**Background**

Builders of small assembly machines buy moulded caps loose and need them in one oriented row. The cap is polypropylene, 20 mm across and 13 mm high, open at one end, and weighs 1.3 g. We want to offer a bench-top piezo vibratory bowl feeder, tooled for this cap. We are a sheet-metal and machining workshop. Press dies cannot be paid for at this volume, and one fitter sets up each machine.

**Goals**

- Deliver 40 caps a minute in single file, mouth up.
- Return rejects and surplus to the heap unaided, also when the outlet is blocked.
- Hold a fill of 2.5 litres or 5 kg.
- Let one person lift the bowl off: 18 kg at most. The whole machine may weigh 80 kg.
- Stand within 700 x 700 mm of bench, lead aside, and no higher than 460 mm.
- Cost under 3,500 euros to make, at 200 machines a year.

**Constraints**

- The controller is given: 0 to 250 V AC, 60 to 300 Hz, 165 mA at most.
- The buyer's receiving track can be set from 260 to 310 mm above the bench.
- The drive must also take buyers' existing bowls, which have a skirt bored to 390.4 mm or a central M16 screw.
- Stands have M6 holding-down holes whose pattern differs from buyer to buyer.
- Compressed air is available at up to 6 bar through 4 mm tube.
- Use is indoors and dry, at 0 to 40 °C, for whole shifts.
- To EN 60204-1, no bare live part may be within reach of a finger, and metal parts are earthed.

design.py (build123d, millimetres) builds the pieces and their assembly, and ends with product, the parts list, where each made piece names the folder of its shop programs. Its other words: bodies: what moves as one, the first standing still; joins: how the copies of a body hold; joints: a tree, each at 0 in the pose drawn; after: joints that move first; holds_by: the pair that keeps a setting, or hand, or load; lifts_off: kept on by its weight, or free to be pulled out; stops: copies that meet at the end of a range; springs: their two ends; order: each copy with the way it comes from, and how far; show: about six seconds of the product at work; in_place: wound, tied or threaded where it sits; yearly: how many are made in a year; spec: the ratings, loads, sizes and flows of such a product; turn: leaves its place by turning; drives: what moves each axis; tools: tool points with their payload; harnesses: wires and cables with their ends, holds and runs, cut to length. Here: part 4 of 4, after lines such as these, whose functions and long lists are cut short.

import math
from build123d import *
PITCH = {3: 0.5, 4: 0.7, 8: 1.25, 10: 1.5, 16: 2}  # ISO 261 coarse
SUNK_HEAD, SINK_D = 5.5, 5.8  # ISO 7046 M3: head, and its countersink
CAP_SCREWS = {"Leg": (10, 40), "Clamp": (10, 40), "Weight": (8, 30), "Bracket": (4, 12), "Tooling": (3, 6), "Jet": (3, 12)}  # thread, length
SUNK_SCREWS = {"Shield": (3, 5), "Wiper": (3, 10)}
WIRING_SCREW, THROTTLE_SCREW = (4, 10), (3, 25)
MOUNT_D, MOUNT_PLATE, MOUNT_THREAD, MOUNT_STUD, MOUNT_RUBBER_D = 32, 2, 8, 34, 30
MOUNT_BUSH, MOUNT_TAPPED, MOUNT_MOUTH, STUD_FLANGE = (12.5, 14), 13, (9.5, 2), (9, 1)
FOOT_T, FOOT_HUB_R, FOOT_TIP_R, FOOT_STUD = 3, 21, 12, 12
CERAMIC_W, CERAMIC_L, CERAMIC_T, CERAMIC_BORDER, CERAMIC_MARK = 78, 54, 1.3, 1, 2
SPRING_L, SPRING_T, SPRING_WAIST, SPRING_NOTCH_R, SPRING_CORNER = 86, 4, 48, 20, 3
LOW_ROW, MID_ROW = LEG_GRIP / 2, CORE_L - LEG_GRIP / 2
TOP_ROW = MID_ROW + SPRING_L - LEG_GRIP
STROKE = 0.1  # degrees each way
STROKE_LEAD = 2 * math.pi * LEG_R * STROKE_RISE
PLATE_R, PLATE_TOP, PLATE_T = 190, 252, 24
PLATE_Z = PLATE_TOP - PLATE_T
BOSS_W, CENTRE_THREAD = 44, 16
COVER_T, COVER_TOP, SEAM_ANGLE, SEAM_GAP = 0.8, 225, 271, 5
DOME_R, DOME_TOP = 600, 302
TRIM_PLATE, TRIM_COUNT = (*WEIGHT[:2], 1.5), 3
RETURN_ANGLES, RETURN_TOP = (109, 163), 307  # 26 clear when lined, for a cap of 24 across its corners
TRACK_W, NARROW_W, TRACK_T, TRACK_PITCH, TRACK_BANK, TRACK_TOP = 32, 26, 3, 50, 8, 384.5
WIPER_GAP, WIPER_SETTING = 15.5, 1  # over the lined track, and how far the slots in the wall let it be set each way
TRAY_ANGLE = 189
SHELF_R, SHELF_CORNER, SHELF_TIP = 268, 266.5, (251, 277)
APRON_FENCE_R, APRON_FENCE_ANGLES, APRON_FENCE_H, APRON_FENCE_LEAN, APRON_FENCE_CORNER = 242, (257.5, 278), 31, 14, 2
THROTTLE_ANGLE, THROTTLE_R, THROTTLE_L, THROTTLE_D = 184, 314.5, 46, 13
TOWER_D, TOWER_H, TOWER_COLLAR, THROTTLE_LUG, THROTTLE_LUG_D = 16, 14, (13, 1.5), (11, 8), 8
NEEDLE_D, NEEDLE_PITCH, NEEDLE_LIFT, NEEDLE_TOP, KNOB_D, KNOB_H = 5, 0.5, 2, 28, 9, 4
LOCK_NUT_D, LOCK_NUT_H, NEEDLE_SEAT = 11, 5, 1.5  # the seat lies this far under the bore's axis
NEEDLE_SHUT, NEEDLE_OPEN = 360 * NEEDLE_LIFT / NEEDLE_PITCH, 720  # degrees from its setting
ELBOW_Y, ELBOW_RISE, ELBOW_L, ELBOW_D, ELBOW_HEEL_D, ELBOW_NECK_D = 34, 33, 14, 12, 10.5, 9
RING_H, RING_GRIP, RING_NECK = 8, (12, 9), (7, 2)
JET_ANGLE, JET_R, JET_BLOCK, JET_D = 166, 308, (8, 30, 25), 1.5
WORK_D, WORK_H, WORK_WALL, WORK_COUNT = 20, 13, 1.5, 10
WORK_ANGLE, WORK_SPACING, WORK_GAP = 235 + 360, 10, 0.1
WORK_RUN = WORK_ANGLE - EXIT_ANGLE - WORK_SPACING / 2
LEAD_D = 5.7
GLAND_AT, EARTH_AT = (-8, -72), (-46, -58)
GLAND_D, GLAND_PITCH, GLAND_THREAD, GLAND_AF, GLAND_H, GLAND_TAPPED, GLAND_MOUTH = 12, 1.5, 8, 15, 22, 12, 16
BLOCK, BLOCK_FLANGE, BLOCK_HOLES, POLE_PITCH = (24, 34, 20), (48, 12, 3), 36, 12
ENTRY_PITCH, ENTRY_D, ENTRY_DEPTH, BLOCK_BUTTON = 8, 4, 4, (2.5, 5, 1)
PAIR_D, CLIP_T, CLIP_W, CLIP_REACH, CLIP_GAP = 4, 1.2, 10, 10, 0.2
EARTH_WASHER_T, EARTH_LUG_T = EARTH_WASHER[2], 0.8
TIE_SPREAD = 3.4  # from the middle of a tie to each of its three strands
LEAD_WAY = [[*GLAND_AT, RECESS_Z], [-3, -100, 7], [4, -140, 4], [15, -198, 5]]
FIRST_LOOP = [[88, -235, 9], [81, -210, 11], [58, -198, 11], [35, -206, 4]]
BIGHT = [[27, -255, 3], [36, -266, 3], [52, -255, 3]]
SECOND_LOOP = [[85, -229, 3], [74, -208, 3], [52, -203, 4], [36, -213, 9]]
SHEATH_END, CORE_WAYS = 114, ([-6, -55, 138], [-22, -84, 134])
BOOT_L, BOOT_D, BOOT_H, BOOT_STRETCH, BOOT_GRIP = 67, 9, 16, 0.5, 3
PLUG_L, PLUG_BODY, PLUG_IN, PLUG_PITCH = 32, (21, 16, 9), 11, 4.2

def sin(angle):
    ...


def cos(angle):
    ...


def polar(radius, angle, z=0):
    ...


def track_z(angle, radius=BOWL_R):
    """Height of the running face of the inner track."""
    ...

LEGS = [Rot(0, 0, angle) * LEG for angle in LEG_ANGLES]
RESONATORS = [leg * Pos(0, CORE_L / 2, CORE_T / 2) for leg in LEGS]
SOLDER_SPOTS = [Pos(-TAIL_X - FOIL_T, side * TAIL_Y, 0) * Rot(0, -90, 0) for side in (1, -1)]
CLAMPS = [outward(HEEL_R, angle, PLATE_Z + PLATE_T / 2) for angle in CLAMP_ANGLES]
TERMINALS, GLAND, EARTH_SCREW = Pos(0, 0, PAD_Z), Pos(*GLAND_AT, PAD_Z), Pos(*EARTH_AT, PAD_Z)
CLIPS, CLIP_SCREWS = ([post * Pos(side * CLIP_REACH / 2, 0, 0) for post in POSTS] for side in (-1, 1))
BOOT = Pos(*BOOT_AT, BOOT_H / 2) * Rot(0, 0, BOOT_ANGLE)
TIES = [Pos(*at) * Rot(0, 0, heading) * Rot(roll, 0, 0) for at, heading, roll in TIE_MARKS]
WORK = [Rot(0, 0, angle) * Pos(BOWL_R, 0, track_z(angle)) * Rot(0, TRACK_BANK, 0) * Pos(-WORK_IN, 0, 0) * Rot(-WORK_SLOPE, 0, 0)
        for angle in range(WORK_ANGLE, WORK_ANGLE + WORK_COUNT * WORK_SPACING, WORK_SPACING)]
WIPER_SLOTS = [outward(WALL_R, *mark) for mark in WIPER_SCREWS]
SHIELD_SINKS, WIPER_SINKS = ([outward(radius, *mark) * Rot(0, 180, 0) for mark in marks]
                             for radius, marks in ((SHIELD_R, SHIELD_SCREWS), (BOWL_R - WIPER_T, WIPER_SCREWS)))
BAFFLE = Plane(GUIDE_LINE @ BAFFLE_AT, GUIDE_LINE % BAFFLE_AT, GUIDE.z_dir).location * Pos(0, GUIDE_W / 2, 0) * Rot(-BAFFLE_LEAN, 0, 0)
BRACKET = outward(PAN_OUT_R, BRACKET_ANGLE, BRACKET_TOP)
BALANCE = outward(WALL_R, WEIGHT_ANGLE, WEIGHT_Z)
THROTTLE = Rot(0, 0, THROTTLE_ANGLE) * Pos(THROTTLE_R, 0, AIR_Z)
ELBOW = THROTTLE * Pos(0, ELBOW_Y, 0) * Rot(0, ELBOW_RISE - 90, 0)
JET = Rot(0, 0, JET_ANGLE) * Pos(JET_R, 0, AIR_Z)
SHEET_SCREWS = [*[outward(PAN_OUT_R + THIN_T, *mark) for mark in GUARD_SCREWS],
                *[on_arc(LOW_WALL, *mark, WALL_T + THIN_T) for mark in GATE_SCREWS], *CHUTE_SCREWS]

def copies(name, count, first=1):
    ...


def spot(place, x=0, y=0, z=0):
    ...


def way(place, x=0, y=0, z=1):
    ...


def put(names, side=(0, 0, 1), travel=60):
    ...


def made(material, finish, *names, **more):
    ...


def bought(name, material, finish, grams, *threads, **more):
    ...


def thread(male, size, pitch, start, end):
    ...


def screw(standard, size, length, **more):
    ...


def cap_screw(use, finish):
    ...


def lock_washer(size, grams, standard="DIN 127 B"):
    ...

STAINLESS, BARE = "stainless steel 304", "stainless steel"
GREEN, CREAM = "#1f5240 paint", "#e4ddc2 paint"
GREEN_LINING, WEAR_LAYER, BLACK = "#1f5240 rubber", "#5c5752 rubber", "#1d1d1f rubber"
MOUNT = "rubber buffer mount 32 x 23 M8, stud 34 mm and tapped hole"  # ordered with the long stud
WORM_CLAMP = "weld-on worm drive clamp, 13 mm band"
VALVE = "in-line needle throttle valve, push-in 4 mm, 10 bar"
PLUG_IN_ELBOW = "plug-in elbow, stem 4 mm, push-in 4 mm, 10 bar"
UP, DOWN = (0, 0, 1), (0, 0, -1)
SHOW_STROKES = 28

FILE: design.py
# The bowl is TIG welded in this order: the piece, the side that it comes from, and what it is welded to
WELDING = [
    ("Mounting rim-1", DOWN, ["Bowl wall-1"]),
    ("Bowl floor-1", UP, ["Bowl wall-1"]),
    ("Ramp riser-1", UP, ["Bowl floor-1"]),
    ("Entry ramp-1", UP, ["Bowl wall-1", "Bowl floor-1", "Ramp riser-1"]),
    ("Ramp end-1", UP, ["Bowl floor-1"]),
    ("Track skirt-1", UP, ["Bowl floor-1"]),
    ("Shield pad-1", UP, ["Bowl floor-1"]),
    ("Inner track-1", UP, ["Bowl wall-1", "Track skirt-1", "Shield pad-1"]),
    ("Scallop track-1", UP, ["Bowl wall-1", "Inner track-1"]),
    ("Upper track-1", UP, ["Bowl wall-1", "Scallop track-1"]),
    ("Wall extension-1", UP, ["Bowl wall-1"]),
    ("Narrow track-1", UP, ["Wall extension-1", "Upper track-1"]),
    ("Lower pan floor-1", DOWN, ["Bowl wall-1"]),
    ("Pan step-1", DOWN, ["Lower pan floor-1"]),
    ("Upper pan floor-1", UP, ["Bowl wall-1", "Pan step-1"]),
    ("Low pan wall-1", UP, ["Lower pan floor-1"]),
    ("Return wall-1", UP, ["Lower pan floor-1"]),
    ("Chute web-1", UP, ["Lower pan floor-1", "Return wall-1"]),
    ("Pan end-1", polar(1, RETURN_ANGLES[0], 1), ["Lower pan floor-1", "Chute web-1", "Bowl wall-1"]),
    ("Bulkhead-1", UP, ["Bowl wall-1", "Upper pan floor-1"]),
    *[(name, UP, ["Bowl wall-1"]) for name in copies("Apron gusset", 2) + ["Rail strut-1", "Track brace-1", "Guide stay-1", "Chute strut-1"]],
    ("Catch plate-1", UP, ["Bowl wall-1"]),
    ("Chute floor-1", UP, ["Return wall-1", "Chute web-1", "Chute strut-1"]),
    ("Tray end-1", UP, ["Return wall-1"]),
    ("Tray floor-1", UP, ["Tray end-1"]),
    ("Apron-1", UP, ["Bowl wall-1", "Apron gusset-1", "Apron gusset-2", "Track brace-1", "Tray end-1"]),
    ("Shelf-1", polar(1, SHELF_CORNER, 1), ["Apron-1"]),
    ("Track fence-1", UP, ["Apron-1"]),
    ("Rail web-1", UP, ["Rail strut-1", "Catch plate-1", "Bulkhead-1"]),
    ("Rail ledge-1", UP, ["Rail web-1"]),
    ("Fence stay-1", UP, ["Rail web-1"]),
    ("Rail-1", UP, ["Rail web-1"]),
    ("Rail strip-1", UP, ["Rail-1"]),
    ("High pan wall-1", UP, ["Upper pan floor-1", "Bulkhead-1", "Low pan wall-1"]),
    ("Nut plate-1", UP, ["High pan wall-1"]),
    ("Wall cap-1", UP, ["Bowl wall-1"]),
    ("Exit plate-1", UP, ["Bowl wall-1", "Narrow track-1", "Bulkhead-1"]),
    ("Exit guide-1", UP, ["Exit plate-1"]),
    ("Exit fence-1", UP, ["Exit plate-1", "Wall extension-1", "Fence stay-1"]),
    ("Tray fence-1", UP, ["Tray floor-1", "Tray end-1", "Chute floor-1"]),
    ("Chute guide-1", UP, ["Chute floor-1"]),
    ("Chute fence-1", UP, ["Chute floor-1", "Tray fence-1"]),
    ("Wiper pad-1", UP, ["Chute fence-1"]),
    ("Dam-1", UP, ["Shelf-1"]),
    ("Apron fence-1", polar(sin(APRON_FENCE_LEAN), 268, 1), ["Apron-1"]),
    ("Landing-1", UP, ["Apron-1", "Apron fence-1"]),
    ("Fence bridge-1", UP, ["Apron fence-1", "High pan wall-1"]),
    ("Guide rail-1", UP, ["Track brace-1", "Guide stay-1"]),
    ("Jet baffle-1", way(BAFFLE), ["Guide rail-1"]),
    ("Guide finger-1", UP, ["Apron-1"]),
    ("Weight pad-1", way(BALANCE), ["Bowl wall-1"]),
    ("Return shield-1", UP, ["Inner track-1"]),
]
LOCKED = ("washer", "lock washer", "screw")
NUTTED = ("washer", "lock washer", "nut")
BOWL_FITTINGS = [*copies("Shield screw", 2), "Pan gate-1", "Splash guard-1", "Splash flap-1", "Chute cover-1", "Chute wiper-1",
                 *[name for part in LOCKED for name in copies(f"Tooling {part}", len(SHEET_SCREWS))],
                 "Rod bracket-1", "Hose rod-1", *[name for part in LOCKED for name in copies(f"Bracket {part}", 2)],
                 *copies("Trim plate", TRIM_COUNT), "Balance weight-1", *copies("Lock washer", 2, 5), *copies("Weight screw", 2),
                 "Jet block-1", "Jet plug-1", *copies("Jet lock washer", 2), *copies("Jet screw", 2), "Air tube-1",
                 "Throttle body-1", *copies("Throttle lock washer", 2), *copies("Throttle screw", 2), "Air elbow-1", "Release ring-1"]


def bolt_joint(joint, k, side):
    """Retainer, washers and screws of the low (0), middle (1) or top (2) joint of leg k."""
    first = 6 * joint + 2 * k - 1
    return [put(f"Retainer-{3 * joint + k}", side, 15), put(copies("Leg washer", 2, first), side, 15),
            put(copies("Leg screw", 2, first), side, CAP_SCREWS["Leg"][1] + 2)]


def leg_steps(k, leg):
    """The layers are laid on flat and cured in a press. Then the tails are folded and soldered, and the stack is flash tested and potted."""
    front, back, above = way(leg), way(leg, z=-1), way(leg, y=1, z=0)
    faces = ((2 * k - 1, front), (2 * k, back))
    return [{"group": f"leg {k}", "steps": [
                {"put": [f"Resonator core-{k}"]},
                *[put(f"{layer}-{n}", side, 30) for n, side in faces for layer in ("Insulator", "Electrode", "Piezo ceramic")],
                {"put": [f"Resonator jacket-{k}"], "in_place": "poured"},
                put(f"Top spring-{k}", back, 20), put(f"Threaded retainer-{k}", back, 20), *bolt_joint(1, k, front)]},
            put(f"@leg {k}", above, 80), *bolt_joint(0, k, front)]


def bonds(k):
    """Epoxy lines 0.1 thick hold the layers of resonator k together; the stroke shears their ends by 4.3 MPa.

    Contact is made by one dot of silver-filled epoxy, 10 across, under the middle of each ceramic; all that can reach an edge is plain epoxy.
    It cures at 100 C, so that at 40 C the steel still squeezes the ceramics by 480 microstrain, twice what the stroke stretches them."""
    front, back = 2 * k - 1, 2 * k
    return [[f"Resonator jacket-{k}", f"Resonator core-{k}", "overmould"],
            *[join for near, far in ((front, back), (back, front)) for join in (
                [f"Insulator-{near}", f"Resonator core-{k}", "glue"], [f"Electrode-{near}", f"Insulator-{near}", "glue"],
                [f"Piezo ceramic-{near}", f"Electrode-{near}", "glue"], [f"Electrode-{near}", f"Piezo ceramic-{far}", "solder"])]]


def strand(tie, corner, skew=0):
    """A hold for the lead in one corner of a cable tie."""
    place = TIES[tie - 1]
    return {"by": f"Cable tie-{tie}", "at": spot(place, 0, TIE_SPREAD * cos(corner), TIE_SPREAD * sin(corner)),
            "along": way(place, cos(skew), sin(skew), 0)}


def clamp_pair(row):
    """One clamp of each pole of the terminal block."""
    return {"on": "Terminal block-1", "by": "ferrule", "pitch": POLE_PITCH, "row": [1, 0, 0], "out": list(UP),
            "at": spot(TERMINALS, 0, (row - 1.5) * ENTRY_PITCH, BLOCK[2])}


def resonator_leads(k, row, length):
    """The sleeved pair from resonator k to its row of the terminal block."""
    resonator, clip = RESONATORS[k - 1], CLIPS[k - 1]
    return {
        "name": f"Resonator leads {k}", "after": f"Clip screw-{k}",
        "ends": {"block": clamp_pair(row),
                 **{end: {"on": f"Electrode-{n}", "by": "solder", "at": spot(resonator * place), "out": way(resonator * place)}
                    for end, n, place in zip(("live", "return"), (2 * k, 2 * k - 1), SOLDER_SPOTS)}},
        "holds": {"clip": {"by": f"Wire clip-{k}", "at": spot(clip, z=CLIP_T + PAIR_D / 2), "along": way(clip, y=1, z=0)}},
        "runs": [{"via": ["block", length, "clip"], "cover": "sleeve"}, ["clip", 60, "live"], ["clip", 50, "return"]],
        "wires": [["L", "block.1", "live.1", "AWG20 PTFE 600 V red", 0.05], ["N", "block.2", "return.1", "AWG20 PTFE 600 V white", 0.05]],
    }


UNDER, INNER, OUTER = 270, 30, 150
LEAD = {
    "name": "Drive lead", "after": "@plug",
    "ends": {
        "plug": {"on": "Plug-1", "drawn": "Plug-1", "by": "Mini-Fit 1x3", "at": spot(BOOT, BOOT_L - PLUG_IN), "out": way(BOOT, x=-1, z=0)},
        "sheath": {"by": "strip", "at": [*GLAND_AT, SHEATH_END], "along": list(UP)},
        "block": {**clamp_pair(0), "fitted_in_place": True},
        "earth": {"on": "Earth screw-1", "by": "ring M4", "at": spot(EARTH_SCREW, z=EARTH_WASHER_T), "out": [0, -1, 0], "row": list(UP),
                  "fitted_in_place": True},
    },
    "holds": {
        "boot": {"by": "Plug boot-1", "at": spot(BOOT, BOOT_GRIP), "along": way(BOOT, x=1, z=0)},
        "gland": {"by": "Cable gland-1", "at": spot(GLAND, z=(GLAND_H - GLAND_THREAD) / 2), "along": list(UP)},
        "a1": strand(1, OUTER), "a2": strand(2, OUTER, 10), "b1": strand(1, UNDER, -45), "b2": strand(2, UNDER, 30),
        "c1": strand(1, INNER), "c2": strand(2, INNER, -10),
    },
    "runs": [
        ["sheath", 36, "gland", 230, *LEAD_WAY, "a1", 53, "a2"],
        # The spare length is wound by hand into a tied coil
        ["a2", 135, *FIRST_LOOP, "b1", 90, *BIGHT, "b2", 130, *SECOND_LOOP, "c1"],
        ["c1", 51, "c2", 66, "boot", BOOT_L - PLUG_IN - BOOT_GRIP, "plug"],
        {"via": ["sheath", 100, CORE_WAYS[0], "block"], "cover": "sleeve"}, ["sheath", 120, CORE_WAYS[1], "earth"],
    ],
    "cables": [{"kind": "3x0.75 flex cable grey", "d": LEAD_D, "from": "plug", "to": "sheath",
                "cores": [["L", "1", "1", "black", 0.16], ["N", "2", "2", "white", 0.16], ["PE", "3", "3", "green-yellow", 0]]}],
    "wires": [["L", "sheath.1", "block.1", "0.75 mm2 black", 0.16], ["N", "sheath.2", "block.2", "0.75 mm2 white", 0.16],
              ["PE", "sheath.3", "earth.1", "0.75 mm2 green-yellow"]],
}

product = {
    "name": "Piezo vibratory bowl feeder 390",
    "yearly": 200,
    "pieces": {
        **made("cast iron", "#3b3d44 paint", "Base"),
        **made("mild steel S235", "blackened steel", "Foot"),
        **made("alloy steel 42CrMo4", "steel", "Resonator core"),
        **made("G10 laminate", "#b9c48f plastic", "Insulator"),
        **made("brass C260", "brass", "Electrode", set=True),
        **made("cast polyurethane", "#e9e2c4 plastic", "Resonator jacket"),
        **made("spring steel", "blackened steel", "Top spring"),
        **made("steel C45", "zinc steel", "Retainer", "Threaded retainer", "Bowl clamp"),
        **made("aluminium 5052-H32", "aluminium", "Shim"),
        **made("aluminium A356-T6", "aluminium", "Top plate", threads=[thread(False, CENTRE_THREAD, PITCH[CENTRE_THREAD], PLATE_TOP, PLATE_Z)]),
        **made("steel DC01", CREAM, "Cover", flexible=True),
        **made("rubber EPDM", "black rubber", "Seam strip"),
        **made(STAINLESS, GREEN_LINING, "Bowl wall", "Wall extension", "Exit fence", inside="#1b332b rubber"),
        **made(STAINLESS, GREEN_LINING, "Bulkhead", "Jet baffle"),
        **made(STAINLESS, GREEN, "Fence stay", "Rail strut", "Track brace", "Fence bridge", "Chute strut", "Weight pad", "Guide stay"),
        **made(STAINLESS, "#4c5d50 rubber", "Wall cap", "Apron"),
        **made(STAINLESS, WEAR_LAYER, "Bowl floor", "Entry ramp", "Inner track", "Scallop track", "Upper track",
               "Narrow track", "Exit plate", "Exit guide", "Tray floor", "Rail ledge", "Landing"),
        **made(STAINLESS, "#363836 rubber", "Track skirt", "Ramp riser", "Ramp end", "Upper pan floor", "Lower pan floor", "Pan step"),
        **made(STAINLESS, "#363836 paint", "Rail web", "Apron gusset"),
        **made(STAINLESS, BLACK, "High pan wall", "Low pan wall", "Return wall", inside="#1c3129 rubber"),
        **made(STAINLESS, "#1f2622 rubber", "Tray end", "Tray fence", "Chute web", "Pan end"),
        **made(STAINLESS, "#1f2622 paint", "Chute fence", "Nut plate", "Wiper pad", "Jet block"),
        **made(STAINLESS, BARE, "Apron fence", inside=GREEN),
        **made(STAINLESS, BARE, "Mounting rim", "Return shield", "Wiper", "Pan gate", "Splash guard", "Splash flap", "Rod bracket",
               "Hose rod", "Rail", "Rail strip", "Catch plate", "Shelf", "Track fence", "Dam", "Guide rail", "Guide finger",
               "Shield pad", "Chute floor", "Chute guide", "Chute cover", "Chute wiper", "Air tube", "Jet plug", "Balance weight", "Trim plate"),
        "Piezo ceramic": bought(f"piezo plate {CERAMIC_W} x {CERAMIC_L} x {CERAMIC_T}, soft PZT, silvered inside a bare border, "
                                "poled and marked, 88 nF", "ceramic PZT", "silver", 42),
        "Foot stud": bought("weld stud M8 x 12, ISO 13918 PT, steel 4.8", "mild steel S235", "copper plated steel", 4,
                            thread(True, MOUNT_THREAD, PITCH[MOUNT_THREAD], MOUNT_MOUTH[1], FOOT_STUD)),
        "Mount lower plate": bought(MOUNT, "zinc steel", "blackened steel", 19,
                                    thread(False, MOUNT_THREAD, PITCH[MOUNT_THREAD], MOUNT_MOUTH[1], MOUNT_TAPPED)),
        "Mount rubber": bought(MOUNT, "rubber, 55 shore a", "black rubber", 14),
        "Mount upper plate": bought(MOUNT, "zinc steel", "blackened steel", 26, thread(True, MOUNT_THREAD, PITCH[MOUNT_THREAD], 0, MOUNT_STUD)),
        "Mount washer": {"bought": "ISO7089 M8"},
        "Lock washer": lock_washer(8, 1.8),
        "Mount nut": {"bought": "ISO4032 M8", "finish": "yellow zinc steel"},
        "Leg washer": {"bought": "ISO7089 M10"},
        "Leg screw": cap_screw("Leg", "blackened steel"),  # 12.9, at 50 N m
        "Clamp lock washer": lock_washer(10, 2.3, "DIN 7980, square section"),
        "Clamp screw": cap_screw("Clamp", "blackened steel"),  # 12.9, at 35 N m
        "Worm band": bought(WORM_CLAMP, STAINLESS, CREAM, 8),
        "Worm housing": bought(WORM_CLAMP, STAINLESS, CREAM, 12),
        "Worm screw": bought(WORM_CLAMP, STAINLESS, CREAM, 10),
        "Cable gland": bought("dome cable gland M12 x 1.5 without locknut, cable 3 to 6.5 mm, polyamide", "pa6", "light grey plastic", 3.9,
                              thread(True, GLAND_D, GLAND_PITCH, 0, -GLAND_THREAD)),
        "Terminal block": bought("chassis terminal block, 2 poles of 4 push-in clamps, 0.5 to 4 mm2, 500 V 32 A", "pa66", "grey plastic", 18),
        "Block screw": screw("ISO7045", *WIRING_SCREW),
        "Wire clip": bought("nylon P-clip 4 mm, 10 wide, M4, black", "pa6", "black plastic", 0.55, flexible=True),
        "Clip screw": screw("ISO7045", *WIRING_SCREW),
        "Earth washer": bought("serrated lock washer M4, DIN 6798 A, 4.3 x 8 x 0.5", "spring steel", "zinc steel", 0.14),
        "Earth screw": screw("ISO7045", *WIRING_SCREW),
        "Cable tie": bought("cable tie 2.5 x 100, nylon, 80 N", "pa66", "black plastic", 0.3, flexible=True),
        "Plug boot": bought("insulating boot for a 3-way plug, cable 6 mm", "TPE", "black plastic", 6),
        "Plug": bought("crimp plug, 3-way, 4.2 mm pitch, 600 V 9 A", "pa66", "#ece8d6 plastic", 4),
        **{f"{use} screw": bought(f"countersunk screw ISO 7046 M{size} x {length}, cross recess, A2", STAINLESS, BARE, round(0.06 * length, 1),
                                  thread(True, size, PITCH[size], (size - SUNK_HEAD) / 2, -length))
           for use, (size, length) in SUNK_SCREWS.items()},
        "Wiper washer": {"bought": "ISO7089 M3", "finish": BARE},
        "Wiper lock washer": lock_washer(3, 0.12),
        "Wiper nut": {"bought": "ISO4032 M3", "finish": BARE},  # at 1 N m
        "Weight screw": cap_screw("Weight", BARE),
        "Bracket washer": {"bought": "ISO7089 M4", "finish": BARE},
        "Bracket lock washer": lock_washer(4, 0.2),
        "Bracket screw": cap_screw("Bracket", BARE),
        "Tooling washer": {"bought": "ISO7089 M3", "finish": BARE},
        "Tooling lock washer": lock_washer(3, 0.12),
        "Tooling screw": cap_screw("Tooling", BARE),
        "Jet lock washer": lock_washer(3, 0.12),
        "Jet screw": cap_screw("Jet", BARE),
        "Throttle body": bought(VALVE, "PBT", "#3c3c3e plastic", 14, thread(False, NEEDLE_D, NEEDLE_PITCH, TOWER_H, TOWER_H / 2)),
        "Throttle needle": bought(VALVE, "brass", "nickel", 6, thread(True, NEEDLE_D, NEEDLE_PITCH, NEEDLE_TOP - KNOB_H, TOWER_H / 2 + NEEDLE_LIFT)),
        "Throttle lock nut": bought(VALVE, "brass", "nickel", 3, thread(False, NEEDLE_D, NEEDLE_PITCH, 0, LOCK_NUT_H)),
        "Throttle lock washer": lock_washer(3, 0.12),
        "Throttle screw": screw("ISO7045", *THROTTLE_SCREW, finish=BARE),
        "Air elbow": bought(PLUG_IN_ELBOW, "PBT", "#2c2e2c plastic", 5),
        "Release ring": bought(PLUG_IN_ELBOW, "acetal (POM)", "#d8261c plastic", 0.6),
        "Workpiece": bought("moulded cap 20 x 13", "PP", "white plastic", 1.3, prop=True),
    },
    "bodies": {
        "frame": ["Base-1"],
        "bowl": ["Top plate-1", *copies("Shim", 3), *copies("Retainer", 3, 7), *copies("Leg washer", 6, 13), *copies("Leg screw", 6, 13),
                 *copies("Top spring", 3), *copies("Bowl clamp", 3), *copies("Clamp lock washer", 3), *copies("Clamp screw", 3),
                 "Bowl wall-1", *[name for name, _, _ in WELDING], *BOWL_FITTINGS],
        "wiper": ["Wiper-1", *[name for part in ("screw", *NUTTED) for name in copies(f"Wiper {part}", 2)]],
        "needle": ["Throttle needle-1"],
        "lock nut": ["Throttle lock nut-1"],
        "work": copies("Workpiece", WORK_COUNT),
    },
    # Threads that have no lock washer or lock nut get thread-locking fluid once all welding is done; it is no join here
    "joins": [
        ["Splash flap-1", "Splash guard-1", "weld"], ["Hose rod-1", "Rod bracket-1", "weld"], ["Return shield-1", "Inner track-1", "weld"],
        ["Air tube-1", "Jet block-1", "solder"], ["Jet plug-1", "Jet block-1", "solder"],  # silver brazed with a torch
        ["Air tube-1", "Throttle body-1", "press"], ["Air elbow-1", "Throttle body-1", "press"],  # pushed into collets and seals
        ["Release ring-1", "Air elbow-1", "snap"],
        *[[f"Foot stud-{k}", f"Foot-{k}", "weld"] for k in range(1, 5)],
        *[join for k in (1, 2, 3) for join in bonds(k)],
        *[[f"Worm {end}-{k}", "Cover-1", "weld"] for end in ("band", "housing") for k in (1, 2)],  # spot welds
        ["Cover-1", "Base-1", "clamp"], ["Seam strip-1", "Cover-1", "snap"], ["Plug boot-1", "Plug-1", "press"],
        *[[name, other, "weld"] for name, _, others in WELDING for other in others],
    ],
    "joints": [
        # There is no thread: the leaning legs bend and lift the bowl as it twists. The range is the twist of bowl against base
        {"name": "vibration", "type": "screw", "on": "frame", "moves": "bowl", "at": [0, 0, PLATE_TOP], "axis": UP,
         "pitch": -STROKE_LEAD, "range": [-STROKE, STROKE]},
        {"name": "wiper height", "type": "slide", "on": "bowl", "moves": "wiper", "at": spot(WIPER_SLOTS[0]), "axis": UP,
         "range": [-WIPER_SETTING, WIPER_SETTING], "holds_by": ["Wiper-1", "Bowl wall-1"]},
        {"name": "air throttle", "type": "screw", "on": "bowl", "moves": "needle", "at": spot(THROTTLE, z=TOWER_H), "axis": UP,
         "pitch": NEEDLE_PITCH, "range": [-NEEDLE_SHUT, NEEDLE_OPEN], "after": {"throttle lock": NEEDLE_SHUT},
         "holds_by": ["Throttle lock nut-1", "Throttle body-1"]},
        {"name": "throttle lock", "type": "screw", "on": "needle", "moves": "lock nut", "at": spot(THROTTLE, z=TOWER_H), "axis": UP,
         "pitch": NEEDLE_PITCH, "range": [-NEEDLE_OPEN, NEEDLE_SHUT], "after": {"air throttle": NEEDLE_OPEN}},
        # The work lies loose, held by friction, and each stroke throws it up the track; its way on over the outer tooling has no joint
        {"name": "feed", "type": "screw", "on": "bowl", "moves": "work", "at": [0, 0, track_z(WORK_ANGLE)], "axis": DOWN,
         "pitch": -TRACK_PITCH, "range": [0, WORK_RUN], "lifts_off": True, "holds_by": "load"},
    ],
    "stops": [{"joint": "wiper height", "at": side * WIPER_SETTING, "between": ["Wiper screw-1", "Bowl wall-1"]} for side in (-1, 1)],
    # The cores bend too, each in series with its top spring, and the bowl rests midway with no preload
    "springs": [{"copy": f"Top spring-{k}", "from": ["frame", spot(leg, 0, MID_ROW, 0)],
                 "to": ["bowl", spot(leg, 0, TOP_ROW, -SPRING_T)]} for k, leg in enumerate(LEGS, 1)],
    # Three legs of 2.8 kN/mm between bowl (0.78 kg m2) and base (1.2 kg m2) resonate at 88 Hz, with a bare bowl at 115 Hz, and throw at 14 degrees.
    # The legs carry the weight. The rating is the blocked torque of the six ceramics at 250 V, and the full stroke takes a resonant gain of 21.
    "drives": [{"joint": "vibration", "by": ["Resonator core-1", "Top spring-1"], "rated": 12, "peak": 12, "speed": 60, "brake": False}],
    "tools": [{"on": "Bowl floor-1", "at": [0, 0, DOME_TOP], "payload_kg": 5}],
    "order": [
        {"put": ["Base-1"]},
        *[step for k in range(1, 5) for step in (
            {"group": f"foot {k}", "steps": [{"put": [f"Foot-{k}"]}, put(f"Foot stud-{k}"),
                                             put([f"Mount {part}-{k}" for part in ("lower plate", "rubber", "upper plate")])]},
            put(f"@foot {k}", DOWN))],
        *[put(copies(name, 4)) for name in ("Mount washer", "Lock washer", "Mount nut")],
        *[step for k, leg in enumerate(LEGS, 1) for step in leg_steps(k, leg)],
        put(["Cable gland-1", "Terminal block-1", "Earth washer-1", *copies("Wire clip", 3)]),
        put([*copies("Block screw", 2), "Earth screw-1", *copies("Clip screw", 3)]),
        # The lead is threaded through gland and boot before its contacts are crimped
        {"group": "plug", "steps": [{"put": ["Plug-1"]}, put("Plug boot-1", way(BOOT, x=-1, z=0), 20)]}, put("@plug"),
        {"put": copies("Cable tie", 2), "in_place": "tied"},
        {"put": ["Top plate-1"], "turn": {"at": [0, 0, 0], "axis": UP, "angle": -5}, "from": UP, "travel": 60},
        *[step for k, leg in enumerate(LEGS, 1) for step in (put(f"Shim-{k}", way(leg, y=1, z=0), 40), *bolt_joint(2, k, way(leg, z=-1)))],
        # The slit cover is sprung open and wrapped round the spigot, with its worm clamps already welded on and painted
        {"put": ["Cover-1"], "in_place": "opened"},
        *[put([f"Worm {part}-{k}" for part in ("band", "housing", "screw")], polar(1, SEAM_ANGLE)) for k in (1, 2)],
        put("Seam strip-1", polar(1, SEAM_ANGLE), 20),
        {"group": "bowl", "steps": [
            {"put": ["Bowl wall-1"]}, *[put(name, side, 150) for name, side, _ in WELDING],
            *[put(f"Shield screw-{k}", way(place), 50) for k, place in enumerate(SHIELD_SINKS, 1)],
            # The weldment is now machined, passivated, masked, painted and lined; all that follows is screwed to bare seats
            put("Wiper-1", polar(-1, 10), 60),
            *[put(f"Wiper screw-{k}", way(place), 50) for k, place in enumerate(WIPER_SINKS, 1)],
            *[put(f"Wiper {part}-{k}", way(place), 12) for k, place in enumerate(WIPER_SLOTS, 1) for part in NUTTED],
            {"group": "guard", "steps": [{"put": ["Splash guard-1"]}, put("Splash flap-1")]}, put("@guard", polar(1, 355)),
            put("Pan gate-1", polar(1, 205)), put("Chute cover-1"), put("Chute wiper-1"),
            *[put(f"Tooling {part}-{k}", way(place), 12) for k, place in enumerate(SHEET_SCREWS, 1) for part in LOCKED],
            {"group": "rod", "steps": [{"put": ["Rod bracket-1"]}, put("Hose rod-1", way(BRACKET))]}, put("@rod", way(BRACKET)),
            *[put(copies(f"Bracket {part}", 2), way(BRACKET), 15) for part in LOCKED],
            {"group": "air jet", "steps": [
                {"put": ["Jet block-1"]}, put("Jet plug-1", DOWN, 10), put("Air tube-1", way(JET, y=1, z=0), 15),
                put(["Throttle body-1", "Throttle needle-1", "Throttle lock nut-1"], way(THROTTLE, y=1, z=0), 20),
                put(["Air elbow-1", "Release ring-1"], way(THROTTLE, y=1, z=0), 20)]},
            put("@air jet", polar(1, TRAY_ANGLE)),
            *[put(copies(f"Jet {part}", 2), polar(1, JET_ANGLE), 20) for part in LOCKED[1:]],
            *[put(copies(f"Throttle {part}", 2), polar(1, THROTTLE_ANGLE), THROTTLE_SCREW[1] + 2) for part in LOCKED[1:]],
            *[put(names, way(BALANCE), 40) for names in (*copies("Trim plate", TRIM_COUNT), "Balance weight-1",
                                                         copies("Lock washer", 2, 5), copies("Weight screw", 2))]]},
        put("@bowl"),
        *[put(f"{name}-{k}", way(place), 50) for k, place in enumerate(CLAMPS, 1) for name in ("Bowl clamp", "Clamp lock washer", "Clamp screw")],
        *[{"put": [f"Workpiece-{k}"], "path": [[0, 0, 2], way(place, x=-60, z=0), [0, 0, 120]]} for k, place in enumerate(WORK, 1)],
    ],
    # Supply: the piezo controller, which stands apart with switch and fuse, gives 0 to 250 V at the bowl's resonance through plug and 3 x 0.75 lead.
    # Loads: three resonators in parallel, each 0.18 uF and under 0.05 A, on a sleeved PTFE pair from the terminal block.
    # The third core earths the base at a screw of its own; legs and bowl are earthed through their screws, the cover on the bare spigot.
    "harnesses": [resonator_leads(1, 3, 60), resonator_leads(2, 2, 70), resonator_leads(3, 1, 65), LEAD],
    "show": [{"move": {"air throttle": NEEDLE_OPEN}, "seconds": 0.5}, {"move": {"throttle lock": -NEEDLE_OPEN}, "seconds": 0.3},
             *[{"move": {"vibration": STROKE * (-1) ** k, "feed": WORK_RUN * k / SHOW_STROKES}, "seconds": 0.2, "steady": True}
               for k in range(1, SHOW_STROKES + 1)]],

    "spec": {
        "grams": 68000,  # an estimate, with the bowl empty: 54 kg for the drive of this size and 14 kg for the tooled bowl
        "size": [600, None, 415], "volts": 250,
        "watts": 26,  # volt-amperes, nearly all of them reactive
        "mates": [["Top plate-1", "M16", [0, 0, PLATE_TOP], list(UP)],
                  ["Air elbow-1", "push-in 4", spot(ELBOW, z=ELBOW_L + RING_H), way(ELBOW)]],
        "loads": [{"on": "Bowl floor-1", "newtons": 50, "way": list(DOWN), "at": [0, 0, DOME_TOP]}, {"in": "Air tube-1", "bar": 6}],
        "flows": [{"of": "air", "bar": 6, "in": spot(ELBOW, z=ELBOW_L / 2), "out": spot(JET, x=-3), "bore": 1,
                   "open": {"air throttle": NEEDLE_OPEN}, "shut": {"throttle lock": NEEDLE_SHUT, "air throttle": -NEEDLE_SHUT}}],
    },
}
